**Reception robot with touchscreen**

**Who needs it**
- Hotels, clinics and offices want a wheeled robot that greets visitors, shows them information and guides them to a room.
- It has a 27-inch portrait touchscreen, a head that turns and nods, and two arms that only gesture.

**Volume and cost**
- 600 a year.
- Factory cost aim: 5,000 euros each, with at most 250,000 euros of tooling.

**Size and mass**
- No more than 700 mm wide and deep, with the arms in any position; no taller than 1.7 m.
- Top of the picture no higher than 1.3 m, for seated visitors.
- No more than 65 kg, so that two people can lift it over a step.

**Movement**
- Guides at 0.6 m/s or more on indoor floors that are up to 8 mm out of flat.
- Climbs ramps of 1:12 and stays on them, also without power.
- Stops within 200 mm on the level, and short of a descending stair ahead.
- Head turns 50° and nods 10° each way; arms rise 50° forward.

**Visitors' hands**
- Withstands 100 N, without breaking or falling over: on the middle of the screen, down on the head, and sideways at an arm's tip.
- A moving arm presses with no more than 20 N at its tip. Pulling an arm out of place does no harm.
- The emergency stop still works with one failed contact or lead.
- Staff can wheel a stopped or dead robot away.

**Power**
- 24 V system, 80 W on average, 6 hours on a charge.
- Uses the existing dock: two contacts 50 mm apart, 135 mm above the floor, 29.2 V, 8 A.

**Look and service**
- Smooth surfaces that wipe clean; no cable in sight.
- Battery and electronics are reached on site with hand tools, with head and arms in place.

## Design

**What a push, a ramp and a stair ask for**

I start from a mass of 50 kg. The summed parts come nearer 56 kg, or 552 N, so I use that for stability. I estimate the centre of mass at 477 mm high and 13 mm behind the axle.

A 1:12 ramp pulls with 552 × 0.083 = 46 N. Braking at 1.5 m/s² from 0.7 m/s takes 0.7² / (2 × 1.5) = 163 mm and adds 84 N. A 100 N push on the middle of the screen, 850 mm up, gives about 79 N m about the rearmost wheel. That push sizes the base.

**A base on seven wheels**

Two driven wheels in the middle let the robot turn on the spot. Driven wheels at one end would swing the other end through the visitors. Four 75 mm casters stand as far out as they can swivel inside the skirt, and a tail wheel stands 237 mm behind the axle.

The tail wheel is an omni wheel. With it, the front casters lift at 552 × 0.224 − 178 × 0.237 = 81 N m, where 178 N is what the tyres carry. A swivel caster with 20 mm of trail could stand at 217 mm, which gives 74 N m. That is less than the push.

**Keeping the tyres on the floor**

Rigid driven wheels would hang over a hollow between the casters. Each wheel therefore sits on a milled aluminium swing arm, 170 mm from its pivot, with 3.5° or 10 mm of travel each way. A spring 117 mm from the pivot is squeezed from 137 to 113 mm. At 3.4 N/mm it gives 82 N, or 56 N at the tyre; the wheel's own weight brings that to about 89 N.

The arms lie across the robot. Arms along it would let a hard stop, 42 N per wheel, change the tyre's load by 42 × 77.5 / 170 = 19 N. One bent steel fork holds both pivots.

**Drive, stop and release**

Bought 6.5-inch hub motors give 4 N m each, so 2 × 4 / 0.0825 = 97 N against the ramp's 46 N. A stop down the ramp needs 130 N, or 5.4 N m per wheel, against a peak of 10.

Spring brakes of 4 N m, one on each wheel, together hold 97 N whenever the driver has no supply. Two stop contacts, each in its own lead, can each open the driver's stop input. The motors brake first, and the drive relay drops after 0.8 s. The servos' supply passes two relays in series, each held by a further contact in its own lead. With one alone, a failed contact could leave head and arms moving. A twist-lock knob low on the back lifts both brakes through Bowden cables.

**A column under a leaning screen**

The screen leans back 8° toward a standing visitor's eyes, with its picture between 554 and 1,149 mm high. Shells that carry the load would leave the screen unsupported whenever they come off for service. A welded steel column carries screen, arms and head instead: two posts of 25 × 25 × 1.5 tube, 210 mm apart. The push bends them at the foot by 99 N × 0.63 m = 62 N m, or 62,000 / (2 × 1,042) = 30 MPa.

Below it, a 4 mm steel deck stands on four pillars over a 5 mm chassis plate. The rails, the computer tray and the battery's drawer are 2 mm aluminium sheet, to save mass.

**Shells for 600 a year**

The torso front is about 900 mm tall. An injection mould for it, and for each of the other large shells, would break the tooling budget. The eleven large shells and trims are vacuum formed from ABS, routed and painted. That process asks for one direction of draw, 3° of draft on the torso's sides and generous radii.

Fourteen smaller pieces, most of them with pegs, posts or ribs, are injection moulded. Both arms come from the same moulds, and so do both ears. Painted ABS gives the surface that wipes clean.

**Arms that give way**

An arm weighs about 1.2 kg with its shaft. With its centre at most 0.2 m out, it needs 1.2 × 9.81 × 0.2 × sin 60° = 2.0 N m. The bus servo gives 2.7 N m rated and is limited to 4.

An arm straight on the servo's horn would put 100 N × 0.418 m = 42 N m on one bearing 4 mm wide, and leave no way for the light's lead. A 1:1 spur pair drives a hollow shaft beside the servo instead. Its two bearings are 71 mm apart and take 42 / 0.071 = 590 N each. The 15 mm shaft, bored 10, sees 157 MPa in C45 steel. Inside the arm, a 6 mm aluminium spine tapers so that its stress stays between about 85 and 95 MPa.

The driven gear sits between friction linings that slip at 3 to 4 N m. A magnet on the shaft and a Hall sensor tell where the arm is after a slip.

**A head on a hollow neck**

The same servo and gear pair turn the neck. Its 25 mm shaft is bored 17, so that the leads of eyes, ears and nod servo pass up inside. The neck's wheel is aluminium, since a nut clamps it and acetal would creep.

A fourth servo nods the head directly. A head of 2 kg that is 50 mm out of balance needs 1 N m. A hand's 100 N, 20 mm ahead of the axis, adds 2 N m and may push the head down onto its stop at 16°, which is metal to metal.

**Senses, battery and leads**

A laser scanner looks out through a slot in the base. Six ultrasonic pairs see glass, which a laser can miss. Two drop sensors look at the floor 290 mm ahead of the front casters, which leaves 127 mm beyond the stopping distance, or 0.18 s.

The 24 V, 20 Ah lithium battery lies low between the wheels, in a drawer that opens to the back. Leads climb beside the two posts through grommets: the 12 V supply on one side, data on the other, and one stop lead on each.

**Building and opening it**

The chassis is built first, then deck, column, shoulders and neck, head and arms. Belt, hood, screen, torso shells, computers and battery go on last, so service removes them with head and arms in place. Once the hatch is off, the torso back comes off by itself, and the computer tray slides out between the rails. The battery needs the belt's back off, and two screws and its plug undone.

**Check against the brief**

- Size: met as drawn; 600 wide, 587 deep (about 624 with the arms pushed up to their stops at 66°), 1,515 high, picture top at 1,149 mm, against 700, 700, 1,700 and 1,300.
- Mass: not shown; about 56 kg, or 61 against 65 with the larger battery and 4 kg that I allow for the larger base; the new parts must be summed and the robot weighed.
- Speed: met, 0.7 m/s against 0.6. Floor: met, 10 mm of wheel travel against 8.
- Ramp: met for drive and brakes, 97 N against 46. The tyres need a grip of 46 / 178 = 0.26; to be tested.
- Stop: 163 mm, if the tyres grip with 0.47 on the level; to be tested. On the ramp it takes 0.73, and with less the robot slides further, so its speed down ramps must be limited before release.
- Stair ahead: to be tested, with 0.18 s for sensing. The rear sensors look straight down and serve only slow docking.
- Head and arms: met; 60° of turn, 15° of nod, 60° of lift, against 50°, 10° and 50°.
- Push on the screen: 79 against 81 N m. An error of 4 mm in the estimated centre of mass takes up the difference: missed. At the screen's top edge the same push gives about 109 N m and comes close to overturning the robot. The tail wheel must move 80 mm back, so that the front casters lift only at 552 × 0.304 − 178 × 0.317 = 111 N m; the robot grows to 667 mm deep, or about 704 with the arms at their upper stops. That is over 700, so these stops must come 3° lower, for about 695. At the foot of a 1:12 ramp, with the front casters trailing forward to 206 mm, the tyres must then reach down 206 / 12 × 317 / 523 = 10.4 mm, so their travel downward must grow from 10 to 13 mm. The posts don't break, at 30 MPa against 235; the screen's glass is to be tested.
- Push on the head: to be tested.
- Sideways at an arm's tip: the arm's spine and shaft hold, at 95 MPa against about 240 and 157 against about 305; the sheet bracket behind them is to be tested. With the arm hanging, 72 N m rocks the robot, which I estimate to fall at about 80. With the arm raised it is 93 N m: missed. Some 55 N sideways at head height can also tip it. Wider casters would need a wider base. The brief's 700 mm allow it, since the base is now 512 mm wide: they must stand 60 mm further out on each side, for about 80 + 552 × 0.06 = 113 N m, or some 78 N at head height. Casters turned inward by their 20 mm of trail can take 552 × 0.02 = 11 N m off, which leaves 102 against 93: to be tested.
- Arm force: met, (4 + 2) / 0.418 = 14 N against 20. A pull slips the clutch; a hard pull against the end stop is to be tested. The clutch's keys leave about 1° of play each way.
- Emergency stop: two channels for the wheels, and two more for head and arms, provide for a failed contact or lead; to be tested.
- Wheeling by hand: to be tested; the release knob provides for it.
- Running time: 480 Wh / 80 W = 6 h, with no reserve for losses or ageing. Any loss takes it below 6 h: missed. The battery must grow to 25 Ah: 24 × 25 / 80 = 7.5 h, for about 1.2 kg and up to 255 × 0.25 = 64 mm of length more, which the deeper base has room for. Screen, computers, sensors, fan and lights are listed at about 66 W, so drive, servos and losses must be measured against the other 14.
- Dock: met, contacts 50 mm apart at 135 mm, on a 29.2 V circuit with a 10 A fuse for the 8 A.
- Look: met; the shells are smooth and painted, and all leads run inside them. Service: met for battery, computers and the board on their tray. The chassis board and the motor driver lie under the deck, the power board and the converter beside the battery, where a short key must reach their screws; to be tested.
- Cost: not costed; parts and tools must be quoted against 5,000 and 250,000 euros before release. Formed shells, shared moulds, one servo type and cut sheet serve it.

The model that follows doesn't have the larger base, the tyres' longer travel, the arms' lower stops or the larger battery yet. Skirt, belt, hood, chassis plate and the leads between them have to be worked out anew for these, and that holds up its release.

design.py (build123d, millimetres) builds the pieces and their assembly, and ends with product, the parts list, where each made piece names the folder of its shop programs. Its other words: bodies: what moves as one, the first standing still; joins: how the copies of a body hold; joints: a tree, each at 0 in the pose drawn; stops: copies that meet at the end of a range; couples: gears, screws, belts and cables; rolls: how it runs on the floor; springs: their two ends; cables: drawn only; order: each copy with the way it comes from, and how far; show: about six seconds of the product at work; along: threaded on before the wire is fixed; yearly: how many are made in a year; spec: the ratings, loads, sizes and flows of such a product; drives: what moves each axis; tools: tool points with their payload; tolerances: datums, sizes and fits that matter, by piece. Part 1 of 5:

FILE: design.py
"""Wheeled reception robot: 27-inch portrait touchscreen, two blade arms, a head that turns and nods."""
import math
from bisect import bisect
from functools import cache
from itertools import accumulate

from build123d import *


ADD, CUT, KEEP = Mode.ADD, Mode.SUBTRACT, Mode.INTERSECT
UP = (Align.CENTER, Align.CENTER, Align.MIN)


def sin(degrees):
    return math.sin(math.radians(degrees))


def cos(degrees):
    return math.cos(math.radians(degrees))


def tan(degrees):
    return math.tan(math.radians(degrees))


def four(x, y, about=(0, 0)):
    """The corners of a rectangle of half sizes x and y."""
    return [(about[0] + i * x, about[1] + j * y) for j in (-1, 1) for i in (-1, 1)]


def circle_of(count, diameter, first=0):
    return [(diameter / 2 * cos(first + 360 * k / count), diameter / 2 * sin(first + 360 * k / count)) for k in range(count)]


# ---------------------------------------------------------------- sizes of the skin
FORMED_WALL, MOULDED_WALL, SEAM = 3, 2.5, 1
CORNER_R = MOULDED_WALL / 2  # inside, where two moulded walls meet
GATE_RELIEF = 8  # a piece that seats on a gated face has this hole over the gate's vestige

# Base. A row is: height at y = 0, half width, front, widest line, back, fullness in front, fullness behind, slope.
BASE_FULL = 3.4
SKIRT_Z, BELT_Z, SLOT_Z, HOOD_RIM = 35, 108, 216, 236
BELT_SEAM = 25  # the belt parts here into a front and a back
SLOT_END = (30, 70)  # the ramp that closes the scanner's slot toward the back
SKIRT_ROWS = [(SKIRT_Z, 245, -279, 0, 279, BASE_FULL, BASE_FULL, 0), (BELT_Z - SEAM, 255, -287, 0, 287, BASE_FULL, BASE_FULL, 0)]
BELT_ROWS = [(BELT_Z, 256, -290, 0, 290, BASE_FULL, BASE_FULL, 0), (HOOD_RIM - SEAM, 250, -284, 0, 284, BASE_FULL, BASE_FULL, 0)]
SKIRT_EDGE, BELT_EDGE, HOOD_EDGE = 20, 7, 14
HOOD_Z, HOOD_SLOPE = 456, 28  # the hood's flat top, where it crosses y = 0
HOOD_SEAM_LEAN, HOOD_TAB, TAB_HEIGHTS = 38, (24, 60), (270, 315)  # the hood's seam leans forward from the belt's
HOOD_ROWS = [(HOOD_RIM, 250, -284, 0, 283, BASE_FULL, BASE_FULL, 0),
             (279, 245, -280, -20, 275, 3.4, 2.8, 6),
             (324, 237, -272, -42, 261, 3.55, 2.35, 12),
             (369, 229, -259, -65, 242, 3.7, 2.1, 17),
             (414, 220, -241, -88, 221, 4.1, 2.05, 23),
             (HOOD_Z, 212, -213, -105, 198, 5, 2.1, HOOD_SLOPE)]
SONAR_X, SONAR_Z, SONAR_PITCH, SONAR_D = (47, 143, 229), 156, 21, 12

# Torso, in the plane of its front: x across, y up the screen, z toward the visitor; the origin is the middle of the screen.
LEAN = 8
TORSO_HALF, TORSO_DRAFT, TORSO_EDGE = 201, 3, 8
PARTING, CREST, CHEST_TOP, CHEST_R, CHEST_SWEEP = -142, 410, 300, 95, 58
TORSO_FOOT, COVE_R, COVE_SWEEP, COVE_CORNER = -495, 22, 54, 36  # the hood rises in a cove to the torso's foot; its corners grow rounder toward the toe
SHOULDER, SHOULDER_UP = Vector(0, 58, 1140), 310
TORSO = Plane(Plane(SHOULDER, x_dir=(1, 0, 0), z_dir=(0, -cos(LEAN), sin(LEAN))).location * Pos(0, -SHOULDER_UP, -PARTING))
PICTURE, BEZEL, BEZEL_DEPTH, BEZEL_WIDTH = (338, 600), (362, 624), 4, 9
WINDOW, WINDOW_UP = (133, 34), -349
MIC_SLOT, MIC_SLANT, MIC_UP = (119, 8), 55, 339
BACK_Y, BACK_EDGE, BACK_R, BACK_REACH = 170, 14, 98, 220
BACK_ROWS = [(-470, 30), (-250, 88), (0, 143), (220, 179), (440, 183)]  # height, and half width at BACK_REACH behind the parting
SHOULDER_GAP = 33  # half width of the notches under the trims
THROAT_HALF, THROAT_UP, THROAT_R = 114.5, 380.5, 14  # the front's notch goes round the collar, so that the front comes off under the head
NAPE_HALF, NAPE_Z, NAPE_R = 115, 1190, 20  # the back's notch goes round the collar, so that the back comes off by itself
TRIM_X, TRIM_FRONT, TRIM_BACK, TRIM_FOOT, TRIM_LOBE, TRIM_EDGE, TRIM_WALL = 218, -5, -54, -427, 98, 13, 2
RING_D, RING_H, RING_X = 146, 15, TRIM_X + 0.5  # the rings stand on the housings, and the trims slide out from under them
HATCH, HATCH_Z, HATCH_OPENING, STOP_Z, STOP_HOLE = (228, 284), 815, (164, 250), 1060, 22.5

# Arms: x runs from the shoulder to the tip, z outward from the hub's face. A row is: x, front, back, inside, outside, fullness, parting.
ARM_X, ARM_POSE, ARM_SEAT, HUB_R = TRIM_X + RING_H + 2, 10, 54, 66
ARM_ROWS = [(-74, -71, 71, 8, 63, 2.6, 32), (20, -71, 71, 8, 64, 2.6, 33), (90, -66, 66, 11, 66, 2.6, 35), (180, -57, 57, 13, 65, 2.6, 36),
            (270, -45, 45, 12, 58, 2.5, 33), (345, -32, 32, 9, 45, 2.4, 26), (418, -20, 20, 5, 30, 2.2, 17)]
ARM_DOMES = (72, 24)
SEAT_CORNER_R = 2  # inside the arm, round the light plate's seat
INLAY_ROWS = [(0, 49, -45, 40, 280, 2.3, 2.2, 0), (2.5, 45, -38, 40, 268, 2.3, 2.2, 0), (5, 34, -21, 45, 232, 2.2, 2.2, 0), (6.8, 18, 10, 60, 170, 2, 2, 0)]
LIGHT_RIM, LIGHT_T = 2, 3  # the opal plate shows so far round an inlay

# Neck and head, about the point where their two axes cross.
NECK_Y, NOD_Z = 80, 1350
HEAD = Pos(0, NECK_Y, NOD_Z)
COLLAR_HALF, COLLAR_FRONT, COLLAR_BACK, COLLAR_BROW, COLLAR_TOP, COLLAR_FLOOR = 113, -28, 152, 1243, 1282, 1247
LENS_Z, LENS_D = 1234, 9
SLEEVE_D, SLEEVE_TOP, BOWL_R, BOWL_RIM = 120, 1280, 89, -26
HEAD_ROWS = [(-50, 81, -84, 0, 84, 2.1, 2.1, 0), (-36, 99, -105, -6, 96, 2.4, 2.3, 0), (-17, 112, -119, -12, 105, 2.8, 2.5, 0),
             (8, 120, -127, -16, 110, 3, 2.6, 0), (36, 123, -131, -18, 112, 3, 2.6, 0), (66, 124, -132, -18, 108, 3, 2.6, 0),
             (94, 116, -126, -18, 97, 2.8, 2.6, 0), (120, 95, -111, -18, 79, 2.6, 2.6, 0)]
RIM_Z, RIM_SLOPE = 34, 12  # the helmet's rim at the ears; it falls toward the back
HELMET_TOP = 148
HELMET_ROWS = [(-12, 149, -161, -28, 131, 3, 2.3, 0), (22, 147, -158, -28, 128, 3, 2.3, 0), (55, 143, -154, -28, 121, 3, 2.3, 0), (88, 132, -147, -27, 109, 2.8, 2.3, 0),
               (114, 117, -135, -25, 95, 2.6, 2.3, 0), (134, 99, -118, -22, 77, 2.5, 2.3, 0), (HELMET_TOP, 81, -99, -20, 59, 2.3, 2.3, 0)]
BRIM_CORNER, BRIM_FRONT = -88, (-141, 106)
CROWN_ROWS = [(0, 79, -97, -20, 57, 2.3, 2.3, 0), (6.5, 66, -84, -20, 44, 2.2, 2.2, 0), (12, 46, -65, -20, 25, 2.1, 2.1, 0), (15.8, 18, -38, -20, -2, 2, 2, 0)]
VISOR_LOW, VISOR_HALF, VISOR_Y, VISOR_LAP, VISOR_WALL = 5, (103, 119), -75, 10, 2
EAR_R, EAR_H, EAR_X, EAR_LEAN, EAR_YAW = 49, 12, 121, 17, 6
LINER_Z, LINER_SLOPE, LINER_T, BRIM_SCREWS, BRIM_SEAT = 71, 45, 2, four(114, 100)[:2], 76  # the black liner under the brim: its height at its two screws

# Pegs, laps and ribs locate the covers; glue or tape only keeps them on
PEG_D, PEG_HOLE, PEG_SLOT = 2.5, 2.7, 4.5
INLAY_PEGS, CROWN_PEGS, EAR_PEGS, EAR_CAP_PEGS = [(0, 30), (0, 256)], [(-50, -20), (50, -20)], four(22, 32)[:2], four(26, 16)[:2]
LAP_SKIN, LAP_PLAY, TONGUE_T, TONGUE_H = 1.15, 0.1, 1.1, 1.5  # round the arms' seam
VISOR_RIBS, VISOR_STOP = [(25, -114), (70, -104)], (102, 0)  # the visor stands on ribs at x that reach back to y; those behind its ends reach in to x and up to z

# Chassis
PLATE_Z, PLATE_T, PLATE, DECK_T = 100, 5, (456, 500, 115), 4
PLATE_TOP, DECK_TOP = PLATE_Z + PLATE_T, SLOT_Z - FORMED_WALL
DECK_Z, DECK, DECK_Y = DECK_TOP - DECK_T, (420, 390, 90), -55
PILLARS, SKIRT_POSTS = four(180, 115), four(205, 108)
CASTERS = four(150, 186)[:2] + four(165, 168)[2:]  # as far out as they can swivel inside the skirt; the front pair takes the braking
CASTER_HOLES, CASTER_R, CASTER_TRAIL = four(22, 22), 37.5, 20
TAIL_Y, TAIL_PLATE_T = 237, 4  # an omni wheel, which has no trail, takes a push on the screen
WHEEL_X, WHEEL_R, WHEEL_W, AXLE_D, AXLE_FLAT, BRAKE_D, BRAKE_W = 190, 82.5, 46, 16, 6.5, 76, 10
# The swing arms lie across the robot, so that neither driving nor braking loads or lifts a tyre. Each wheel has 10 mm of travel each way.
PIVOT_X, PIVOT_Z, PIVOT_D, SWING_W, SWING_H, SWING_WAIST, SWING_TRAVEL = 20, 77.5, 10, 50, 22, 10, 3.5
CAP_X, CAP_Z, CAP_W, CAP_T, CAP_HOLES = 137, WHEEL_R + AXLE_FLAT, 34, 10, four(9, 14)
AXLE_REACH = WHEEL_X - CAP_X + CAP_W / 2
ROD_Y, ROD_D, STOP_GAP, DROOP_T = 45, 8, 8, 5
RODS, FORK_T, FORK_HOLES = [(CAP_X, ROD_Y), (-CAP_X, ROD_Y)], 3, four(27, 15)
FORK_HALF = SWING_W / 2 + 1.3 + FORK_T
SPRING_D, SPRING_WIRE, SPRING_COILS, SPRING_FREE = 27, 2.8, 13, 137  # 3.4 N/mm: 89 N on each tyre, 374 N left on the casters
POCKET_D, POCKET_DEPTH, BUFFER, GUIDE_D = SPRING_D + 1, 3, (18, 20), 20  # a spring stands in its cap's pocket, round a guide under the deck
SPRING_Z = CAP_Z + CAP_T - POCKET_DEPTH
BUMP_Z, DROOP_Z = SPRING_Z + STOP_GAP, CAP_Z - STOP_GAP - DROOP_T
SHEET_T, BATTERY, BATTERY_Y, PAD = 2, (166, 255, 75), 72, (160, 36, 5)
PAD_GAP = 0.7 * PAD[2]  # the foam is squeezed by 30%
BATTERY_Z = PLATE_TOP + SHEET_T + PAD_GAP
DRAWER_HALF, DRAWER_SIDE, STRAP_STUDS = 156, 25, [(0, -145), (0, 145)]  # about the battery's middle, as are the next
TRAY_BUTTONS, TRAY_SCREWS, BUTTON_NECK = [(-60, -147), (60, -147)], [(-60, 145), (60, 145)], 8
# Two drop sensors look down through the scanner's slot, at the floor 290 ahead of the casters and 60 outside the tyres. The two behind look straight down, for docking.
DROP_KNEE, DROP_HEADING, DROP_DIP, DROP_UP, WING_Z, BRIDGE_Y, BRIDGE_HALF = (156, -215), 25, 45, 14, 249, -153, 35
BRIDGE_SCREWS, REAR_DROPS, DROP_EARS = [(-20, BRIDGE_Y + 12), (20, BRIDGE_Y + 12)], [(105, 238), (-105, 238)], [(-12, 0), (12, 0)]
DRIVER_AT, DRIVER, DRIVER_HOLES = (95, -172), (150, 97, 31), four(70, 30)
CONVERTER_AT, CONVERTER, CONVERTER_HOLES = (137, 168), (92, 74, 32), [(-41, 0), (41, 0)]
BOARD_T, BOARD_MARGIN, CHASSIS_STANDOFF, TRAY_STANDOFF = 1.6, 5, 12, 10
CLINCH = {3: (4.2, 6.3, 1.5), 4: (5.4, 7.9, 2), 5: (6.4, 8.7, 2), 6: (8.7, 11, 4)}  # self-clinching nuts: hole, body, its height
RIVET_NUT_D = 7
POWER_AT, POWER_BOARD, POWER_FEET = (-95, 142, 157), (150, 90), [(-15, -60), (-15, 60)]  # it stands on edge beside the battery
CHASSIS_AT, CHASSIS_BOARD, BODY_BOARD = (-62, -172), (120, 80), (120, 96)
POWER_PLUGS = {"battery": (-64, -23), "driver": (62, -23), "converter": (5, 32), "chassis": (25, 37), "stop 1": (42, 37), "stop 2": (51, 37), "release": (60, 37), "switch": (-13, 36),
               "socket": (-58, 36), "dock 1": (-42, 36), "dock 2": (-26, 36)}
MAIN_FUSE, FUSE_PEG = (-48, -12), 2.4  # the holder's locating peg
CHASSIS_PLUGS = {**{f"sonar {k + 1}": (17 * k - 42.5, -34) for k in range(6)}, "supply": (-39, 32), "navigator": (-19, 32), "dock": (-4, 32), "driver": (40, 32),
                 "drop 1": (53, -18), "drop 2": (53, -5), "drop 3": (12, 32), "drop 4": (25, 32)}
BODY_PLUGS = {"supply": (-40, -31), "display": (8, -31), "host": (22, -31), "navigator": (36, -31), "stop 3": (-53, 14), "stop 4": (-46, 26), "link": (53, 22), "fan": (53, 11),
              "servo 1": (-42, 41), "servo 2": (42, 41), "servo 3": (-18, 41), "servo 4": (-3, 41), "angle 1": (-53, -12), "angle 2": (53, -12),
              "side 1": (-53, 0), "side 2": (53, 0), "arm 1": (-30, 41), "arm 2": (30, 41), "ear 1": (10, 41), "ear 2": (20, 41)}
SCANNER_Y, SCANNER_Z, SCANNER_D, SCANNER_HOLES, CRADLE_HOLES = -198, 195, 76, four(20, 20), four(58, 20)
BELT_SCREWS = four(120, 215)[:2] + four(197, 138)[:2]  # all under the hood's front
BELT_STAY_AT, BELT_STAY_HOLES, STAY_FEET, STAY_T, STAY_GAP = (150, 160), [(0, -20), (0, 35)], [(0, 42), (0, 52)], 3, 0.5  # x and height on the belt's back
STAY_KNEE, SOCKET_D = 15, 16
SWITCH_AT, SOCKET_AT, CONTACTS_AT, BEACON_AT = (75, 175), (-75, 175), [(-25, 135), (25, 135)], (0, 190)  # x and height on the belt's back
CONTACT_D, CONTACT_SHANK, CONTACT_STUD, CONTACT_FLATS, LUG_T, LUG_WASHER = 12, 13, 12, (10, 5.5), 1, (14, 6.4, 1.5)
# A pull knob on the chassis lifts both wheel brakes by hand, with or without power. The belt's back comes off over it.
RELEASE_AT, RELEASE_D, RELEASE_LENGTH, RELEASE_STROKE, KNOB_D, RELEASE_FEET = (102, 262, 145), 16, 36, 12, 22, [(0, -48), (0, -36)]
BRAKE_LEVER, BRAKE_ABUTMENT = 50, 24  # the cable's height over the axle; where its sheath stops

# Frame
TUBE, TUBE_WALL, POST_X, POST_Y = 25, 1.5, 105, SHOULDER.Y
FOOT, FOOT_T, FOOT_HOLES, CABLE_HOLES = (252, 130), 6, [(x, y) for y in (-52, 52) for x in (-95, 0, 95)], [(-55, 0), (55, 0)]
FRAME_TOP, TOP_PLATE, CROSSBARS = 1020, (270, 64), (625, 965)
SEAT_T, SEAT_MID, OPENING_R = 3, 27, 9
SEAT_SCREWS, NOSE_SCREWS = four(140, 101)[:2] + four(70, 119)[2:], four(140, 133)[:2]  # up the hood's slope: for the hood, and for its front
SEAT_EAR = [(30, -70), (30, -78), (110, -145), (152, -145), (152, -89), (86, -84), (86, -70)]
RAIL_BOLTS, TRAY_BOLTS = (690, 930), (-70, 70)  # heights on the posts; x on the crossbars
RAIL_FRONT, RAIL_BACK, RAIL_FLANGE = (-230, 130), (640, 990), 26  # up the screen; heights; width
SIDE_SCREWS = [(-190, -76), (90, -76)]  # up the screen, toward the visitor
BACK_SCREWS, HATCH_SCREWS = four(104, 160), four(104, 125)
TRAY, TRAY_MID = (174, 364), sum(CROSSBARS) / 2  # it comes out backward between the rails' flanges, with both computers
COMPUTER, COMPUTER_HOLES, HOST_UP, NAVIGATOR_UP, BODY_UP = (160, 100, 32), four(74, 35), 110, -40, -40
FAN_UP, FAN_HOLES, SPEAKERS, SPEAKER_HOLES = 72, four(35.75, 35.75), [(-40, -55), (40, -55)], four(27, 27)  # 80 mm fan, holes 71.5 apart
GLASS_Z, DISPLAY, DISPLAY_HOLES = -9, (364, 636, 35), four(160, 150, (0, -50))  # 27-inch open-frame monitor
DISPLAY_BACK = GLASS_Z - DISPLAY[2]
DEPTH_CAMERA, DEPTH_HOLES, HANGER_HOLES, MIC_HOLES = (100, 25, 33), [(-22.5, 0), (22.5, 0)], [(-25, -300), (25, -300)], [(-72, -28), (72, -28)]

# Servo drives. Each stands on a plate, whose face is z = 0; the load is toward +z, the gears are behind the plate.
WEB_T, WEB_X, WEB_W, NECK_PLATE_Z = 3, 143, 90, 1186
BRACKET_HOLES = [(124, -21), (124, 21)]
MODULE, TEETH, GEAR_W, BACKLASH = 1.5, 36, 10, 0.25
GEAR_CENTRES = MODULE * TEETH
SERVO, SERVO_NOSE, SERVO_HOLES, HORN_D, HORN_H, HORN_HOLES = (34, 62, 44), 17, four(14, 28, (0, -14)), 25, 6, circle_of(4, 18)
HORN_BOSS, HORN_BEARING, HORN_BEARING_W, LIP_D, LIP_T = 8, 32, 4, 30, 0.6  # a 6705 bearing round each horn locates the servo and takes its loads
SEAT_PRESS, PILOT_PLAY, LEAD_IN = 0.01, 0.02, 0.3  # M7 seats, H7 pilots
PILOT_H, BEARING_W, PIN_D, SLOT_DEPTH = 2.5, 7, 5, 5
PIN_HOLE = PIN_D - 0.02
# shaft, bore, flat, their number, the play on each, bearing, housing, its pilot, its screws' circle, its length, its flange, the flange's screws, the stop pin's radius, the pin's sweep
SHOULDER_DRIVE = dict(shaft=15, bore=10, flat=6.5, flats=2, play=0.08, bearing=28, body=52, pilot=32, bolts=42, length=RING_X - WEB_X, flange=76, outer=64, stop=19, sweep=90)
NECK_DRIVE = dict(shaft=25, bore=17, flat=11.5, flats=1, play=PILOT_PLAY, bearing=37, body=62, pilot=41, bolts=52, length=COLLAR_FLOOR - NECK_PLATE_Z, flange=96, outer=82, stop=24.5, sweep=130)
ARM_RANGE, TURN_RANGE, NOD_RANGE = (-20, 60), 60, 15
CLUTCH_D, CLUTCH_T, LINING_T, SHIM_T = 33, 2, 1, 1
MAGNET_D, MAGNET_W, ANGLE_Z, ANGLE_D, ANGLE_GAP = 23, 6, 25, 8, 1.5  # each arm's own angle is read from a ring magnet, behind the clutch
# A flat keys the magnet to the spacer, and a set screw on a flat keys the spacer to the shaft. The poles lie along the flats, so the sensor reads the sine of the arm's angle.
MAGNET_FLAT, MAGNET_PLAY, CLOCK_Z, CLOCK_W, CLOCK_ACCESS, SENSOR_PAD = 8.7, 0.05, 42, 12, 14, (25, 16)  # the pad's height over the axis, and its width
SPINE_Z, SPINE_T, SPINE_BOLTS = 24, 6, circle_of(4, 21, 45)
SPINE_POSTS, COVER_POSTS, ARM_STRIP = [(-42, 0), (75, 0), (262, 0)], [(-24, 0), (48, 0), (240, 0)], (157, 136)
RIB_T, SHAFT_ACCESS, LIGHT_WAY = 1.3, 31, 8  # a light's plug passes its way

# Head frame
YOKE_T, YOKE_HALF, YOKE_W, YOKE_R, YOKE_BOLTS = WEB_T, 35, 62, 24, four(13, 24)
BOWL_FLOOR = COLLAR_FLOOR + 9 - NOD_Z
YOKE_Z = BOWL_FLOOR + MOULDED_WALL
# Each cheek is doweled and bolted straight onto the shaft's flange; the bowl hangs under them by screws of its own.
YOKE_DOWELS, DOWEL_D, DOWEL_LENGTH, BOWL_SCREWS = four(20, 12), 4, 12, four(25, 26)
NOD_STOP, NOD_PAD, NOD_PAD_H = NOD_RANGE + 1, (45, 63), 10  # each cheek has two horns; past its range the head's deck lands flat on their pads, under the helmet's front posts
CHEEK_X, HEAD_DECK_Z, HEAD_DECK_T = YOKE_HALF - YOKE_T + HORN_H, 26, 2.5
CHIN_POSTS, SPACER_H, MAST_Y, HEAD_POSTS = four(82, 54), 40, -68, four(26, 32, (0, -26))
EYES, EYES_Z, EYES_HOLES = (165, 100, 6), 52, four(30, 22, (0, 16))  # 7-inch panel


# ---------------------------------------------------------------- sculpted bodies
def ring_point(row, angle):
    """The point of a row's outline that lies at that angle round its middle."""
    z, half, front, mid, back, full_front, full_back, slope = row
    depth, full = (mid - front, full_front) if sin(angle) < 0 else (back - mid, full_back)
    reach = (abs(cos(angle)) ** full + abs(sin(angle)) ** full) ** (-1 / full)
    y = mid + depth * reach * sin(angle)
    return Vector(half * reach * cos(angle), y, z + y * tan(slope))


def between(a, b, share):
    return tuple(p + (q - p) * share for p, q in zip(a, b))


def row_at(rows, k, step):
    """The row a small step on from row k, on the parabola through it and its neighbours."""
    if len(rows) == 2:
        return between(*rows, k + step)
    middle = min(max(k, 1), len(rows) - 2)
    t = k + step - middle
    return tuple(b + t * (c - a) / 2 + t * t * (a - 2 * b + c) / 2 for a, b, c in zip(*rows[middle - 1:middle + 2]))


def surface_at(rows, k, step, angle):
    """A point of the surface through the rows, the way round, and the way out."""
    row = row_at(rows, k, step)
    along = ring_point(row, angle + 0.5) - ring_point(row, angle - 0.5)
    upward = ring_point(row_at(rows, k, step + 0.01), angle) - ring_point(row_at(rows, k, step - 0.01), angle)
    return ring_point(row, angle), along.normalized(), along.cross(upward).normalized()


def ring(rows, k, wall=0, step=0, count=48):
    """The outline of row k; with wall, the one that lies so far under the surface."""
    slope, points = row_at(rows, k, step)[7], []
    for i in range(count):
        point, along, normal = surface_at(rows, k, step, 90 + 360 * i / count)
        outward = along.cross(Vector(0, -sin(slope), cos(slope)))
        points.append(point - outward * (wall / outward.dot(normal)))
    return Wire([Edge.make_spline(points, periodic=True, parameters=list(range(count + 1)))])


def lofted(rows, wall=0, past=(0, 0)):
    """A solid through level or sloping rows; with wall, the room inside it. past: how far, in rows, it runs on at each end."""
    steps = [-past[0], *[0] * (len(rows) - 2), past[1]]
    return Solid.make_loft([ring(rows, k, wall, step) for k, step in enumerate(steps)])


def arm_section(x, y0, y1, z0, z1, n, mid, slope, side):
    """The outline across X at x: y0 to y1 wide at height mid, z0 to z1 high, of fullness n. Both halves lean in from mid by slope, the draft."""
    y, half, edges = (y0 + y1) / 2, (y1 - y0) / 2, []
    for high in (z1 - mid, z0 - mid):
        lean = min(slope * abs(high), 0.6 * half)
        turns = [k * math.pi / 400 for k in range(401)]
        rise = [abs(math.sin(t)) ** (2 / n) if 0 < k < 400 else 0 for k, t in enumerate(turns)]
        fine = [Vector(x, y + (half - lean * r) * math.copysign(abs(math.cos(t)) ** (2 / n), math.cos(t)), mid + high * r) for t, r in zip(turns, rise)]
        run = [0, *accumulate((b - a).length for a, b in zip(fine, fine[1:]))]
        spots = [(bisect(run, s := run[-1] * k / 12) - 1, s) for k in range(1, 12)]
        points = [fine[0], *(fine[i] + (fine[i + 1] - fine[i]) * ((s - run[i]) / (run[i + 1] - run[i])) for i, s in spots), fine[-1]]
        ways = [Vector(0, -lean, way * high).normalized() * (run[-1] / 12) for way in (1, -1)]
        edges.append(Edge.make_spline(points, ways, parameters=list(range(13)), scale=False))
    return Wire([edges[side < 0], Edge.make_line((x, y0, mid), (x, y1, mid))])


def domed(row, depth):
    """Rows that close an end over that depth."""
    x, y0, y1, z0, z1, n, mid = row
    return [(x + depth * (1 - math.sqrt(1 - f * f)), y0 * f, y1 * f, mid + (z0 - mid) * f, mid + (z1 - mid) * f, n, mid)
            for f in (0.12, 0.2, 0.3, 0.4, 0.5, 0.6, 0.7, 0.8, 0.87, 0.93, 0.97, 0.99, 1)]


def even(rows, count=36):
    """Rows at even steps, on curves that pass through the given ones and never overshoot them."""
    steps = [math.hypot(b[0] - a[0], max(abs(v - u) for u, v in zip(a[1:5], b[1:5]))) for a, b in zip(rows, rows[1:])]
    rates = [[(v - u) / h for u, v in zip(a, b)] for a, b, h in zip(rows, rows[1:], steps)]
    slopes = [rates[0], *([2 * p * q / (p + q) if p * q > 0 else 0 for p, q in zip(a, b)] for a, b in zip(rates, rates[1:])), rates[-1]]
    out = []
    for i in range(count):
        s, k = i * sum(steps) / (count - 1), 0
        while k < len(steps) - 1 and s > steps[k]:
            s, k = s - steps[k], k + 1
        t, h = s / steps[k], steps[k]
        out.append([(1 + 2 * t) * (1 - t) ** 2 * a + t * (1 - t) ** 2 * h * p + t * t * (3 - 2 * t) * b + t * t * (t - 1) * h * q
                    for a, b, p, q in zip(rows[k], rows[k + 1], slopes[k], slopes[k + 1])])
    return out


def arm_rows(wall=0):
    """The arm's rows with both ends closed; with wall, those of the room inside."""
    rows = [(x, y0 + wall, y1 - wall, z0 + wall, z1 - wall, n, mid) for x, y0, y1, z0, z1, n, mid in ARM_ROWS]
    top, tip = (rows[0][0] + wall, *rows[0][1:]), (rows[-1][0] - wall, *rows[-1][1:])
    return even(domed(top, ARM_DOMES[0] - wall) + rows[1:-1] + domed(tip, wall - ARM_DOMES[1])[::-1])


@cache
def arm_body(side, wall=0):
    """What lies outside (1) or inside (-1) the arm's parting line; a room reaches 1 past it."""
    rows = [(*r[:6], r[6] - side * bool(wall)) for r in arm_rows(wall)]
    near = [(rows[max(k - 1, 0)], rows[min(k + 1, len(rows) - 1)]) for k in range(len(rows))]
    steep = [min(math.hypot(1, (b[2] - a[2]) / (b[0] - a[0])), 4) for a, b in near]
    return Solid.make_loft([arm_section(*r, tan(2) * s, side) for r, s in zip(rows, steep)])


def level(z, slope=0):
    """The plane through height z at y = 0 that rises toward the back by slope."""
    return Plane((0, 0, z), x_dir=(1, 0, 0), z_dir=(0, -sin(slope), cos(slope)))


def edges_on(shape, plane):
    return [e for e in shape.edges() if all(abs(plane.to_local_coords(e @ t).Z) < 0.01 for t in (0, 0.3, 0.7, 1))]


HOOD_TOP, RIM = level(HOOD_Z, HOOD_SLOPE), level(RIM_Z, -RIM_SLOPE)


# Each shell is a body less the same body with wall: the room inside it. Both run on past the shell's rim.
@cache
def skirt_body(wall=0):
    with BuildPart() as body:
        add(lofted(SKIRT_ROWS, wall, (0.1, 0.1 + wall / 50)))
        split(bisect_by=level(SKIRT_Z + wall))
        fillet(edges_on(body, level(SKIRT_Z + wall)), SKIRT_EDGE - wall)
    return body.part


@cache
def belt_body(wall=0):
    with BuildSketch() as view:
        Polygon((-320, 0), (320, 0), (320, HOOD_RIM - SEAM), (SLOT_END[1], HOOD_RIM - SEAM), (SLOT_END[0], SLOT_Z), (-320, SLOT_Z), align=None)
        fillet([v for v in view.vertices() if abs(v.X) < 300], 30)
        if wall:
            offset(amount=-wall)
    with BuildPart() as body:
        add(lofted(BELT_ROWS, wall, (0.1 + wall / 50, 0.1)))
        extrude(Plane.YZ * view.sketch, amount=300, both=True, mode=KEEP)
        fillet([e for e in body.edges() if (e @ 0.5).Z > DECK_Z and math.hypot((e @ 0.5).X, (e @ 0.5).Y) > 200], BELT_EDGE - wall)
    return body.part


def cove_body(wall=0):
    """The blend between the hood and the torso's face, in the torso's coordinates."""
    top, half = TORSO_FOOT - SEAM, TORSO_HALF + PARTING * tan(TORSO_DRAFT)
    first = math.degrees(math.asin(wall / (COVE_R + wall)))
    with BuildPart() as body:
        for share in (0, 0.25, 0.5, 0.75, 1):
            angle = first + (COVE_SWEEP - first) * share
            down, forward = (COVE_R + wall) * sin(angle), COVE_R - (COVE_R + wall) * cos(angle)
            with BuildSketch(Plane.XZ.offset(down - top)):
                with Locations((0, forward)):
                    corner = TORSO_EDGE + (COVE_CORNER - TORSO_EDGE) * (angle / COVE_SWEEP) ** 2 - wall
                    RectangleRounded(2 * (half + down * tan(TORSO_DRAFT) - wall), 2 * COVE_CORNER + 4 + forward, corner, align=(Align.CENTER, Align.MAX))
        loft()
        fillet(body.edges().group_by(Axis.Y)[-1], FORMED_WALL + 0.3 - wall)
    return body.part


@cache
def hood_body(wall=0):
    with BuildPart() as body:
        add(lofted(HOOD_ROWS, wall, (0.4 + wall / 50, 0.05)))
        split(bisect_by=HOOD_TOP.offset(-wall), keep=Keep.BOTTOM)
        fillet(edges_on(body, HOOD_TOP.offset(-wall)), HOOD_EDGE - wall)
        add(TORSO.location * cove_body(wall))
    return body.part


def on_belt(x, z, side):
    """The plane that touches the belt at x and height z, in front (-1) or behind (1): y up, z outward."""
    share = (z - BELT_ROWS[0][0]) / (BELT_ROWS[1][0] - BELT_ROWS[0][0])
    half = row_at(BELT_ROWS, 0, share)[1]
    angle = math.degrees(math.atan2(side * (1 - abs(x / half) ** BASE_FULL) ** (1 / BASE_FULL), x / half))
    point, along, normal = surface_at(BELT_ROWS, 0, share, angle)
    return Plane(point, x_dir=along, z_dir=normal)


SONARS = [on_belt(x, SONAR_Z, -1) for x in sorted(side * x for x in SONAR_X for side in (-1, 1))]
SONAR_EYES, BEACON_EYES = [(0, -SONAR_PITCH / 2), (0, SONAR_PITCH / 2)], [(-16, 0), (0, 0), (16, 0)]
STAY_WALLS = [on_belt(side * BELT_STAY_AT[0], BELT_STAY_AT[1], 1) for side in (1, -1)]
STAYS = [Plane((wall.origin.X, wall.origin.Y, PLATE_TOP), x_dir=wall.x_dir, z_dir=(0, 0, 1)).location for wall in STAY_WALLS]  # y inward
BELT_FRONT_HOLES = [(plane, spot, SONAR_D) for plane in SONARS for spot in SONAR_EYES] + [(level(SLOT_Z), spot, 4.5) for spot in BELT_SCREWS]
BELT_BACK_HOLES = [*((on_belt(*BEACON_AT, 1), spot, 8) for spot in BEACON_EYES), *((on_belt(*at, 1), (0, 0), CONTACT_D + 0.5) for at in CONTACTS_AT),
                   *((wall, spot, 4.5) for wall in STAY_WALLS for spot in BELT_STAY_HOLES), (on_belt(*SWITCH_AT, 1), (0, 0), 19.5), (on_belt(*SOCKET_AT, 1), (0, 0), SOCKET_D + 0.5),
                   (on_belt(*RELEASE_AT[::2], 1), (0, 0), KNOB_D + 3)]


def in_torso(y, z):
    """A point of the robot's middle plane as (up the screen, toward the visitor)."""
    point = TORSO.to_local_coords(Vector(0, y, z))
    return point.Y, point.Z


def over_hood(y, gap=SEAM):
    return in_torso(y, HOOD_Z + y * tan(HOOD_SLOPE) + gap / cos(HOOD_SLOPE))


def side_wall(wall=0, side=1):
    """The plane of the torso front's side wall, from the shoulder axis: y up the screen, z outward."""
    return Plane((side * TORSO_HALF, SHOULDER_UP, PARTING), x_dir=(sin(TORSO_DRAFT), 0, -side * cos(TORSO_DRAFT)),
                 z_dir=(side * cos(TORSO_DRAFT), 0, sin(TORSO_DRAFT))).offset(-wall)


def on_side_wall(up, forward, side=1, wall=0):
    plane = side_wall(wall, side)
    return plane.shift_origin(plane.from_local_coords((side * (PARTING - forward), up - SHOULDER_UP, 0)))


FACET = Plane(TORSO.location.inverse() * Plane((0, BACK_Y, HATCH_Z), x_dir=(-1, 0, 0), z_dir=(0, 1, 0)).location)  # the flat of the back


@cache
def front_view(wall=0):
    """The torso front from the side: x up the screen, y toward the visitor."""
    start, middle, end = [(CHEST_TOP + (CHEST_R - wall) * sin(a), (CHEST_R - wall) * cos(a) - CHEST_R) for a in (0, CHEST_SWEEP / 2, CHEST_SWEEP)]
    foot = TORSO_FOOT - 20 - wall
    with BuildSketch() as view:
        with BuildLine():
            Line((foot, -wall), start)
            ThreePointArc(start, middle, end)
            top = TangentArc(end, (CREST - wall, PARTING), tangent=(cos(CHEST_SWEEP), -sin(CHEST_SWEEP)))
            run_on = top @ 1 + (top % 1) * (10 + wall)
            Polyline(top @ 1, run_on, (foot - 14, run_on.Y), (foot, -wall))
        make_face()
    return view.sketch


@cache
def front_body(wall=0):
    with BuildPart() as body:
        extrude(Plane.YZ * front_view(wall), amount=TORSO_HALF + 10, dir=(1, 0, 0))
        split(bisect_by=side_wall(wall), keep=Keep.BOTTOM)
        box = body.part.bounding_box()
        fillet([e for e in edges_on(body, side_wall(wall)) if (e @ 0.5).Y > box.min.Y + 1 and (e @ 0.5).Z > box.min.Z + 1], TORSO_EDGE - wall)
        mirror(about=Plane.YZ)
        shift = wall * math.tan(math.atan(BEZEL_DEPTH / BEZEL_WIDTH) / 2)
        for way in (-1, 1):  # the bevel round the screen
            grow = way * BEZEL_WIDTH + shift
            with BuildSketch(Plane.XY.offset(way * BEZEL_DEPTH - wall)):
                RectangleRounded(BEZEL[0] + 2 * grow, BEZEL[1] + 2 * grow, 15 + grow)
        loft(mode=CUT)
    return body.part


@cache
def back_view(wall=0):
    """The torso back from the side: x up the screen, y toward the visitor."""
    crest = Axis((CREST - wall, PARTING), (-sin(TORSO_DRAFT), -cos(TORSO_DRAFT)))
    back = Axis(in_torso(BACK_Y - wall, 1000), (cos(LEAN), sin(LEAN)))
    with BuildSketch() as view:
        Polygon(over_hood(-70, SEAM + wall), over_hood(BACK_Y - wall, SEAM + wall), crest.intersect(back), crest.position - crest.direction * 40, align=None)
        fillet(view.vertices().sort_by(Axis.X)[-2], BACK_R - wall)
        fillet(view.vertices().sort_by(Axis.Y)[0], 30 - wall)
    return view.sketch


@cache
def back_body(wall=0):
    ahead = PARTING + 10 + wall
    with BuildPart() as body:
        for up, half in BACK_ROWS:
            with BuildSketch(Plane.XZ.offset(-up)):
                with BuildLine():
                    flank = TangentArc((TORSO_HALF + 10 * tan(TORSO_DRAFT), PARTING + 10), (half, PARTING - BACK_REACH), tangent=(-sin(TORSO_DRAFT), -cos(TORSO_DRAFT)), mode=Mode.PRIVATE)
                    centre = flank.arc_center
                    start, middle, end = [(centre.X + math.sqrt((flank.radius - wall) ** 2 - (y - centre.Y) ** 2), y) for y in (ahead, PARTING - BACK_REACH / 2, PARTING - BACK_REACH)]
                    ThreePointArc(start, middle, end)
                    Polyline(end, (0, end[1]), (0, ahead), start)
                make_face()
        loft()
        extrude(Plane.YZ * back_view(wall), amount=TORSO_HALF + 10, both=True, mode=KEEP)
        fillet([e for e in body.edges() if min((e @ 0).X, (e @ 1).X) > 1 and (e @ 0.5).Z < ahead - 1], BACK_EDGE - wall)
        mirror(about=Plane.YZ)
    return body.part


@cache
def trim_outline():
    """In the plane of the right side wall, from the shoulder axis."""
    front, back, foot, chest = PARTING - TRIM_FRONT, PARTING - TRIM_BACK, TRIM_FOOT - SHOULDER_UP, CHEST_TOP - SHOULDER_UP
    nose, wrap = CHEST_R + TRIM_FRONT, 160  # the arc in front of the lobe; how far the lobe wraps round
    with BuildSketch() as outline:
        with BuildLine():
            Line((front, foot), (front, chest))
            knee = JernArc((front, chest), (0, 1), nose, -CHEST_SWEEP)
            crest = TangentArc(knee @ 1, (0, TRIM_LOBE), tangent=knee % 1)
            lobe = JernArc(crest @ 1, crest % 1, TRIM_LOBE - 4, -wrap)
            lean = math.degrees(math.atan2(-(lobe % 1).X, -(lobe % 1).Y))
            hollow = JernArc(lobe @ 1, lobe % 1, ((lobe @ 1).X - back) / (1 - cos(lean)), lean)
            Polyline(hollow @ 1, (back, foot), (front, foot))
        make_face()
        fillet(outline.vertices().group_by(Axis.Y)[0], TRIM_EDGE + 4)
    return outline.sketch


# The trim's outer face stands square to the shoulder axis, so it leans to the wall that the trim lies on.
TRIM_GAP = 0.18  # the bond line
TRIM_FACE = Plane(side_wall(-TRIM_GAP).location.inverse() * Plane((TRIM_X, SHOULDER_UP, PARTING), x_dir=(0, 0, -1), z_dir=(1, 0, 0)).location)


@cache
def trim_body(wall=0):
    below, draft = 20 + wall, 3
    with BuildPart() as body:
        with BuildSketch(Plane.XY.offset(-below)):
            add(trim_outline())
            offset(amount=below * tan(draft) - wall)
        extrude(amount=54, taper=draft)
        split(bisect_by=TRIM_FACE.offset(-wall), keep=Keep.BOTTOM)
        fillet(edges_on(body, TRIM_FACE.offset(-wall)), TRIM_EDGE - wall)
    return body.part


def ear_plane(side):
    """The flat for an ear, from the middle of the ear's straight edge, which runs along the helmet's rim: y up, z outward."""
    outward = Vector(side * cos(EAR_YAW) * cos(EAR_LEAN), sin(EAR_YAW) * cos(EAR_LEAN), -sin(EAR_LEAN))
    return Plane((side * EAR_X, 0, RIM_Z - 2), x_dir=RIM.z_dir.cross(outward), z_dir=outward)


@cache
def head_body(wall=0):
    with BuildPart() as body:
        add(lofted(HEAD_ROWS, wall, (0.1 + wall / 20, wall / 20)))
        for side in (1, -1):
            split(bisect_by=ear_plane(side).offset(-wall), keep=Keep.BOTTOM)
    return body.part


@cache
def helmet_body(wall=0):
    with BuildPart() as body:
        add(lofted(HELMET_ROWS, wall, (wall / 20, 0.1)))
        split(bisect_by=level(HELMET_TOP - wall), keep=Keep.BOTTOM)
    return body.part


@cache
def under_brim():
    """All that lies below the helmet's rim."""
    def on_rim(y):
        return y, RIM_Z - y * tan(RIM_SLOPE)

    with BuildPart() as body:
        with BuildSketch(Plane.YZ):
            with BuildLine():
                TangentArc(on_rim(BRIM_CORNER), BRIM_FRONT, tangent=(-cos(52), sin(52)))
                Polyline(BRIM_FRONT, (-250, BRIM_FRONT[1]), (-250, -150), (250, -150), on_rim(250), on_rim(BRIM_CORNER))
            make_face()
        extrude(amount=250, both=True)
    return body.part


@cache
def visor_window(lap=0):
    """The opening in the face, which fans out from the head's middle; with lap, the visor's share."""
    corner = VISOR_LOW - 9 - lap
    with BuildPart() as body:
        for spread in (0.4, 2.6):
            low, high = (spread * (half + 3 * lap) for half in VISOR_HALF)
            with BuildSketch(Plane.XZ.offset(-spread * VISOR_Y)) as view:
                with BuildLine():
                    ThreePointArc((-low, corner), (0, VISOR_LOW - lap), (low, corner))
                    Polyline((low, corner), (high + (high - low) * 3, 230), (-high - (high - low) * 3, 230), (-low, corner))
                make_face()
                fillet(view.vertices().group_by(Axis.Y)[0], 8 + 10 * spread)
        loft(ruled=True)
    return body.part


def collar_dish(wall=0):
    """The hollow round the neck."""
    with BuildPart() as dish:
        for rise in (0, 36):
            with BuildSketch(Plane.XY.offset(COLLAR_FLOOR + MOULDED_WALL - wall + rise)):
                grow = wall + rise / 6
                with Locations((0, -8)):
                    Ellipse(SLEEVE_D / 2 + 4 + grow, SLEEVE_D / 2 + 20 + grow)
        loft()
        fillet(dish.edges().sort_by(Axis.Z)[0], CORNER_R + wall)
    return dish.part


@cache
def collar_body(wall=0):
    """About the neck's axis, at the robot's heights."""
    front, back = COLLAR_FRONT - NECK_Y, COLLAR_BACK - NECK_Y
    with BuildSketch() as view:
        brow, peak, nape = (front - 10, COLLAR_BROW - 3), (10, COLLAR_TOP), (back + 10, COLLAR_BROW)
        Polygon((brow[0], 1150), (nape[0], 1150), nape, peak, brow, align=None)
        fillet(view.vertices().sort_by(Axis.Y)[-1], 90)
        if wall:
            offset(amount=-wall)
    with BuildPart() as body:
        with BuildSketch(Plane.XY.offset(1170 - wall)):
            with Locations((0, (front + back) / 2)):
                RectangleRounded(2 * (COLLAR_HALF + 3 - wall), back - front + 6 - 2 * wall, 20 - wall)
        extrude(amount=125, taper=3)
        extrude(Plane.YZ * view.sketch, amount=150, both=True, mode=KEEP)
        fillet([e for e in body.edges() if (e @ 0.5).Z > 1220 and not ((e @ 0).X * (e @ 1).X < 0 and front + 20 < (e @ 0.5).Y < back - 20)], 7 - wall)
        add(collar_dish(wall), mode=CUT)
        if wall == MOULDED_WALL:  # under the dish's rim
            fillet(body.edges(Select.NEW), CORNER_R)
    return body.part


@cache
def under_collar():
    """The torso's top with half a seam's room over it, about the neck's axis."""
    with BuildPart() as body:
        with BuildSketch(Plane.YZ):
            add([front_view(-SEAM / 2), back_view(-SEAM / 2).split(Plane.XZ.offset(-PARTING))])
        extrude(amount=200, both=True)
    return Pos(0, -NECK_Y) * TORSO.location * body.part


@cache
def arm_inside_body(wall=0):
    with BuildPart() as body:
        add(arm_body(-1, wall))
        with Locations((0, 0, wall)):  # the hub
            Cone(HUB_R - wall, HUB_R + 2.5 - wall, 31 - wall, align=UP)
    return body.part


@cache
def arm_outside_body(wall=0):
    with BuildPart() as body:
        add(arm_body(1, wall))
        split(bisect_by=level(ARM_SEAT - wall), keep=Keep.BOTTOM)
        if wall == MOULDED_WALL:
            fillet(edges_on(body, level(ARM_SEAT - wall)), SEAT_CORNER_R)
    return body.part


def half_disc(radius, inset=0):
    """An ear's outline, hanging from its straight edge."""
    with BuildSketch() as outline:
        Circle(radius - inset)
        split(bisect_by=Plane.XZ.offset(inset))
        fillet(outline.vertices(), 10 - inset)
    return outline.sketch


# ---------------------------------------------------------------- features that many pieces share
def holes(spots, diameter, depth=40):
    """Cutters for holes along z, reaching so far each way."""
    return [Pos(*spot) * Solid.make_cylinder(diameter / 2, 2 * depth, Plane.XY.offset(-depth)) for spot in spots]


def moved(spots, x=0, y=0):
    return [(spot[0] + x, spot[1] + y) for spot in spots]


def bent(points, thickness):
    """The section of bent sheet whose middle line runs through the points; its inside radius is one thickness."""
    points = [Vector(p) for p in points]
    ways = [(b - a).normalized() for a, b in zip(points, points[1:])]
    lefts = [Vector(-way.Y, way.X) for way in (ways[0], *ways, ways[-1])]
    mitres = [(a + b) * (thickness / 2 / (1 + a.dot(b))) for a, b in zip(lefts, lefts[1:])]
    with BuildSketch() as section:
        Polygon(*(p - m for p, m in zip(points, mitres)), *[p + m for p, m in zip(points, mitres)][::-1], align=None)
        for point, mitre, a, b in zip(points[1:], mitres[1:], ways, ways[1:]):
            inward = mitre if a.cross(b).Z > 0 else -mitre
            fillet(section.vertices().sort_by_distance(point + inward)[0], thickness)
            fillet(section.vertices().sort_by_distance(point - inward)[0], 2 * thickness)
    return section.sketch


def hat(half, reach, crown, brim):
    """A top-hat section in the chassis' sheet, from the sizes of its middle line."""
    return bent([(-reach, brim), (-half, brim), (-half, crown), (half, crown), (half, brim), (reach, brim)], SHEET_T)


def corners(profile):
    """A turned outline of (diameter, z) or (diameter, z, chamfer), as (radius, z) with its chamfers cut."""
    points, out = [Vector(p[0] / 2, p[1]) for p in profile], []
    for k, (point, given) in enumerate(zip(points, profile)):
        neighbours = (points[k - 1], points[(k + 1) % len(points)]) if len(given) == 3 else ()
        out += [point + (other - point).normalized() * given[2] for other in neighbours] or [point]
    return [(p.X, p.Y) for p in out]


def turned(profile):
    with BuildPart() as part:
        with BuildSketch(Plane.XZ):
            Polygon(*corners(profile), align=None)
        revolve(axis=Axis.Z)
    return part.part


def tube(outside, inside, length, chamfer=0.3):
    return [(inside, 0, chamfer), (outside, 0, chamfer), (outside, length, chamfer), (inside, length, chamfer)]


def boss(top, foot, outside, draft=1):
    """A moulded post along z, thinnest at its top."""
    return turned([(0, top), (outside, top), (outside + 2 * abs(top - foot) * tan(draft), foot), (0, foot)])


def peg(tip, root):
    """A moulded peg that points down, with a lead-in."""
    return turned([(0, tip), (PEG_D, tip, 0.4), (PEG_D, 0), (PEG_D + 2 * root * tan(1), root), (0, root)])


def inlay_peg_holes():
    """A hole locates the inlay's upper peg; the lower one lies in a slot, which takes up the mouldings' shrinkage."""
    with BuildSketch() as cut:
        with Locations(INLAY_PEGS[0]):
            Circle(PEG_HOLE / 2)
        with Locations(INLAY_PEGS[1]):
            SlotOverall(PEG_SLOT, PEG_HOLE, rotation=90)
    return cut.sketch


def lead_in(diameter, size=LEAD_IN):
    """The cutter that chamfers a bore's mouth; the bore runs toward -z."""
    return turned([(0, 0), (diameter + 2 * size, 0), (diameter, -size), (0, -size)])


def d_hole(drive):
    """The bore that is keyed to a drive's shaft: a flat toward +y, and another across from it if the shaft has two."""
    with BuildSketch() as hole:
        Circle(drive["shaft"] / 2 + PILOT_PLAY)
        for way in (1, -1)[:drive["flats"]]:
            split(bisect_by=Plane((0, way * (drive["flat"] + drive["play"]), 0), z_dir=(0, -way, 0)))
    return hole.sketch


@cache
def gear_outline():
    """Involute teeth of 20 degrees; one points along +x."""
    pitch = MODULE * TEETH / 2
    base, root, tip = pitch * cos(20), pitch - 1.25 * MODULE, pitch + MODULE

    def at(radius, angle):
        return radius * cos(angle), radius * sin(angle)

    def half(radius):
        roll = math.acos(base / radius)
        return math.degrees((math.pi * MODULE - BACKLASH) / 4 / pitch + tan(20) - math.radians(20) - math.tan(roll) + roll)

    flank = [root + 0.25 * MODULE, pitch, tip]
    heel = half(flank[0]) + 0.4
    with BuildSketch() as outline:
        with BuildLine():
            for turn in (360 * k / TEETH for k in range(TEETH)):
                for side in (-1, 1):
                    Line(at(root, turn + side * heel), at(flank[0], turn + side * half(flank[0])))
                    ThreePointArc(*(at(radius, turn + side * half(radius)) for radius in flank))
                Line(at(tip, turn - half(tip)), at(tip, turn + half(tip)))
                Line(at(root, turn + heel), at(root, turn + 360 / TEETH - heel))
        make_face()
    return outline.sketch

# ---------------------------------------------------------------- the skin's pieces: vacuum-formed and routed
@cache
def skirt_openings():
    with BuildSketch() as openings:
        with Locations(CASTERS):
            Circle(CASTER_R + CASTER_TRAIL + 3)
        with Locations([(side * (WHEEL_X - BRAKE_W / 2), 0) for side in (1, -1)]):
            RectangleRounded(WHEEL_W + BRAKE_W + 14, 168, 12)
        with Locations((0, TAIL_Y)):
            RectangleRounded(42, 2 * CASTER_R + 6, 8)
        with Locations(REAR_DROPS):
            Circle(9)
    return openings.sketch


def make_skirt():
    with BuildPart() as skirt:
        add(skirt_body())
        add(skirt_body(FORMED_WALL), mode=CUT)
        split(bisect_by=level(BELT_Z - SEAM), keep=Keep.BOTTOM)
        extrude(skirt_openings(), amount=SKIRT_Z + SKIRT_EDGE, mode=CUT)
        add(holes(SKIRT_POSTS, 5.5, SKIRT_Z + 10), mode=CUT)
    return skirt.part


# Each half of the belt slides off by itself, so its top is open toward the seam
BELT_FRONT_OPENINGS = [Pos(0, POST_Y / 2) * RectangleRounded(FOOT[0] + 10, FOOT[1] - POST_Y + 10, 12).face(),
                       Pos(0, SCANNER_Y / 2) * SlotOverall(SCANNER_D + 6 - SCANNER_Y, SCANNER_D + 6, rotation=90).face(),
                       *(Pos(*spot) * Circle(9).face() for spot in PILLARS[:2])]
BELT_BACK_OPENINGS = [Pos(0, POST_Y + 5) * RectangleRounded(DECK[0] - 20, FOOT[1] + 10, 20).face()]


def belt_half(side, openings, wall_holes):
    with BuildPart() as belt:
        add(belt_body())
        add(belt_body(FORMED_WALL), mode=CUT)
        split(bisect_by=level(BELT_Z))
        extrude([Pos(0, 0, DECK_Z) * face for face in openings], amount=40, mode=CUT)
        add([plane * holes([spot], diameter, 8)[0] for plane, spot, diameter in wall_holes], mode=CUT)
        split(bisect_by=Plane((0, BELT_SEAM + side * SEAM / 2, 0), z_dir=(0, side, 0)))
    return belt.part


def make_belt_front():
    return belt_half(-1, BELT_FRONT_OPENINGS, BELT_FRONT_HOLES)


def make_belt_back():
    return belt_half(1, BELT_BACK_OPENINGS, BELT_BACK_HOLES)


@cache
def hood_opening():
    with BuildSketch() as opening:  # open toward the seam, so that the hood slides off backward past the frame's posts
        with Locations((0, POST_Y + TUBE)):
            RectangleRounded(2 * POST_X + TUBE + 8, 210, OPENING_R, align=(Align.CENTER, Align.MAX))
    return opening.sketch


HOOD_SEAM = Plane((0, BELT_SEAM, HOOD_RIM), x_dir=(1, 0, 0), z_dir=(0, cos(HOOD_SEAM_LEAN), sin(HOOD_SEAM_LEAN)))


@cache
def hood_shell():
    with BuildPart() as shell:
        add(hood_body())
        add(hood_body(FORMED_WALL), mode=CUT)
        split(bisect_by=level(HOOD_RIM))
    return shell.part


@cache
def hood_half(side):
    """Behind (1) or in front of (-1) the seam."""
    with BuildPart() as half:
        add(hood_shell())
        split(bisect_by=HOOD_SEAM.offset(side * SEAM / 2), keep=Keep.TOP if side > 0 else Keep.BOTTOM)
    return half.part


def make_hood():
    with BuildPart() as hood:
        add(hood_shell())
        extrude(Plane.XY.offset(HOOD_Z) * hood_opening(), amount=80, both=True, mode=CUT)
        add([HOOD_TOP * hole for hole in holes(SEAT_SCREWS, 4.5, 10)], mode=CUT)
        split(bisect_by=HOOD_SEAM.offset(SEAM / 2))
    return hood.part


def make_hood_front():
    with BuildPart() as front:
        add(hood_half(-1))
        add([HOOD_TOP * hole for hole in holes(NOSE_SCREWS, 4.5, 10)], mode=CUT)  # inside the torso
    return front.part


def mic_slot():
    """Its ends slant in toward the screen."""
    with BuildSketch() as slot:
        Trapezoid(*MIC_SLOT, MIC_SLANT, rotation=180)
        fillet(slot.vertices(), 2)
    return slot.sketch


@cache
def front_openings():
    with BuildSketch() as openings:
        RectangleRounded(*PICTURE, 5)
        with Locations((0, WINDOW_UP)):
            SlotOverall(*WINDOW)
        with Locations((0, MIC_UP)):
            add(mic_slot())
    return openings.sketch


STRIP_UP, STRIP_LENGTH, STRIP_W, STRIP_FORWARD = -185, 400, 10, TRIM_BACK - 6  # the light strips behind the trims
FRONT_HOLES = [(on_side_wall(*spot, side), diameter) for side in (1, -1)
               for spot, diameter in [*((spot, 4.5) for spot in SIDE_SCREWS), ((STRIP_UP - STRIP_LENGTH / 2 + 10, STRIP_FORWARD), LIGHT_WAY)]]


@cache
def throat_outline():
    with BuildSketch() as outline:
        with Locations((0, THROAT_UP)):
            RectangleRounded(2 * THROAT_HALF, 50, THROAT_R, align=(Align.CENTER, Align.MIN))
    return outline.sketch


def make_torso_front():
    with BuildPart() as front:
        add(front_body())
        add(front_body(FORMED_WALL), mode=CUT)
        split(bisect_by=level(PARTING))
        split(bisect_by=Plane.XZ.offset(-TORSO_FOOT), keep=Keep.BOTTOM)
        extrude(front_openings(), amount=-30, mode=CUT)
        with BuildSketch(Plane.YZ):  # the side walls follow the hood; the shoulders pass through the rim
            Polygon(over_hood(-230), over_hood(20), (TORSO_FOOT - 60, PARTING - 40), align=None)
            with Locations((SHOULDER_UP, PARTING)):
                Rectangle(2 * SHOULDER_GAP, 2 * SHOULDER_GAP)
        extrude(amount=TORSO_HALF + 10, both=True, mode=CUT)
        extrude(throat_outline(), amount=PARTING - 10, mode=CUT)
        add([plane * holes([(0, 0)], diameter, 8)[0] for plane, diameter in FRONT_HOLES], mode=CUT)
    return front.part


# Notches in the back's rim, cut square to its flat: from x, to x, from height, to height, how near they come to the flat.
BACK_NOTCHES = [(-NAPE_HALF, NAPE_HALF, NAPE_Z + NAPE_R, 1260, 12),
                *((x0, x0 + 40, SHOULDER.Z - SHOULDER_GAP - 14, SHOULDER.Z + SHOULDER_GAP, BACK_Y - SHOULDER.Y - SHOULDER_GAP) for x0 in (-220, 180)),
                (-POST_X - 20, POST_X + 20, 425, 540, 52)]


@cache
def nape_outline():
    """The round-cornered foot of the neck's notch, in the plane of the flat."""
    with BuildSketch() as outline:
        with Locations((0, NAPE_Z - HATCH_Z + 2 * NAPE_R)):
            RectangleRounded(2 * NAPE_HALF, 4 * NAPE_R, NAPE_R)
    return outline.sketch


def make_torso_back():
    with BuildPart() as back:
        add(back_body())
        add(back_body(FORMED_WALL), mode=CUT)
        split(bisect_by=level(PARTING - SEAM), keep=Keep.BOTTOM)
        with BuildSketch(Plane(FACET.origin)):
            RectangleRounded(*HATCH_OPENING, 12)
        extrude(amount=25, both=True, mode=CUT)
        with BuildSketch(FACET.offset(5)):
            with Locations((0, STOP_Z - HATCH_Z)):
                Circle(STOP_HOLE / 2)  # IEC 60947-5-1 push button
            with Locations(BACK_SCREWS + HATCH_SCREWS):
                Circle(4.5 / 2)
        extrude(amount=-12, mode=CUT)
        for x0, x1, z0, z1, left in BACK_NOTCHES:
            with BuildSketch(FACET.offset(-left)):
                with Locations(((x0 + x1) / 2, (z0 + z1) / 2 - HATCH_Z)):
                    Rectangle(x1 - x0, z1 - z0)
            extrude(amount=-200, mode=CUT)
        extrude(FACET * nape_outline(), amount=-80, mode=CUT)
    return back.part


TRIM_BORE, RING_BORE, RING_SCREWS = 100, 48, circle_of(4, SHOULDER_DRIVE["outer"], 45)
RING_PEG_D, RING_PEG_R = 6, 59  # a trim's back hangs on two pegs of its ring
RING_PEGS, TRIM_PEGS = ([(RING_PEG_R * cos(a + lean), RING_PEG_R * sin(a + lean)) for a in (-45, 45)] for lean in (0, LEAN))


@cache
def trim_part(way):
    """The right trim parts where the torso does, over and under the shoulder, so that its front (-1) comes off with the torso's; its back (1) stays on the ring"""
    with BuildPart() as trim:
        add(trim_body())
        add(trim_body(TRIM_WALL), mode=CUT)
        split(bisect_by=Plane.XY)
        add(holes([TRIM_FACE.origin], TRIM_BORE, 8) + [TRIM_FACE * hole for hole in holes(TRIM_PEGS, RING_PEG_D + 0.2, 6)], mode=CUT)
        split(bisect_by=Plane(((1 + way) * SEAM / 2, 0, 0), z_dir=(way, 0, 0)))
    return trim.part


def mirrored(piece):
    with BuildPart() as part:
        mirror(piece, about=Plane.YZ)
    return part.part


def make_right_trim():
    return trim_part(-1)


def make_left_trim():
    return mirrored(make_right_trim())


def make_right_trim_back():
    return trim_part(1)


def make_left_trim_back():
    return mirrored(make_right_trim_back())


# ---------------------------------------------------------------- the skin's pieces: moulded
FLOOR_R = 1  # inside, where a wall meets its floor


def shoulder_ring_profile(wall=0):
    """A dish that flares out from the trim's face; z = 0 is that face."""
    return [(0, wall), (RING_D - 8 - 2 * wall, wall), (RING_D - 2 * wall, 5 + wall / 2), (RING_D + 1 - 2 * wall, RING_H + wall), (0, RING_H + wall)]


def make_shoulder_ring():
    with BuildPart() as dish:
        add(turned(shoulder_ring_profile()))
        add(turned(shoulder_ring_profile(MOULDED_WALL)), mode=CUT)
        fillet([edge for _, z in shoulder_ring_profile(MOULDED_WALL)[1:3] for edge in edges_on(dish, level(z))], MOULDED_WALL)
        with BuildSketch():  # the pad that the trim's back is bonded to
            Circle(RING_D / 2 - 5)
            Circle(TRIM_BORE / 2, mode=CUT)
            split(bisect_by=Plane.YZ.offset(14))
        extrude(amount=TRIM_X + TRIM_GAP - RING_X)
        with Locations(RING_PEGS):
            add(boss(TRIM_X - RING_X - TRIM_WALL, 0, RING_PEG_D))
        add(holes([(0, 0)], RING_BORE) + holes(RING_SCREWS, 4.5), mode=CUT)
    return dish.part
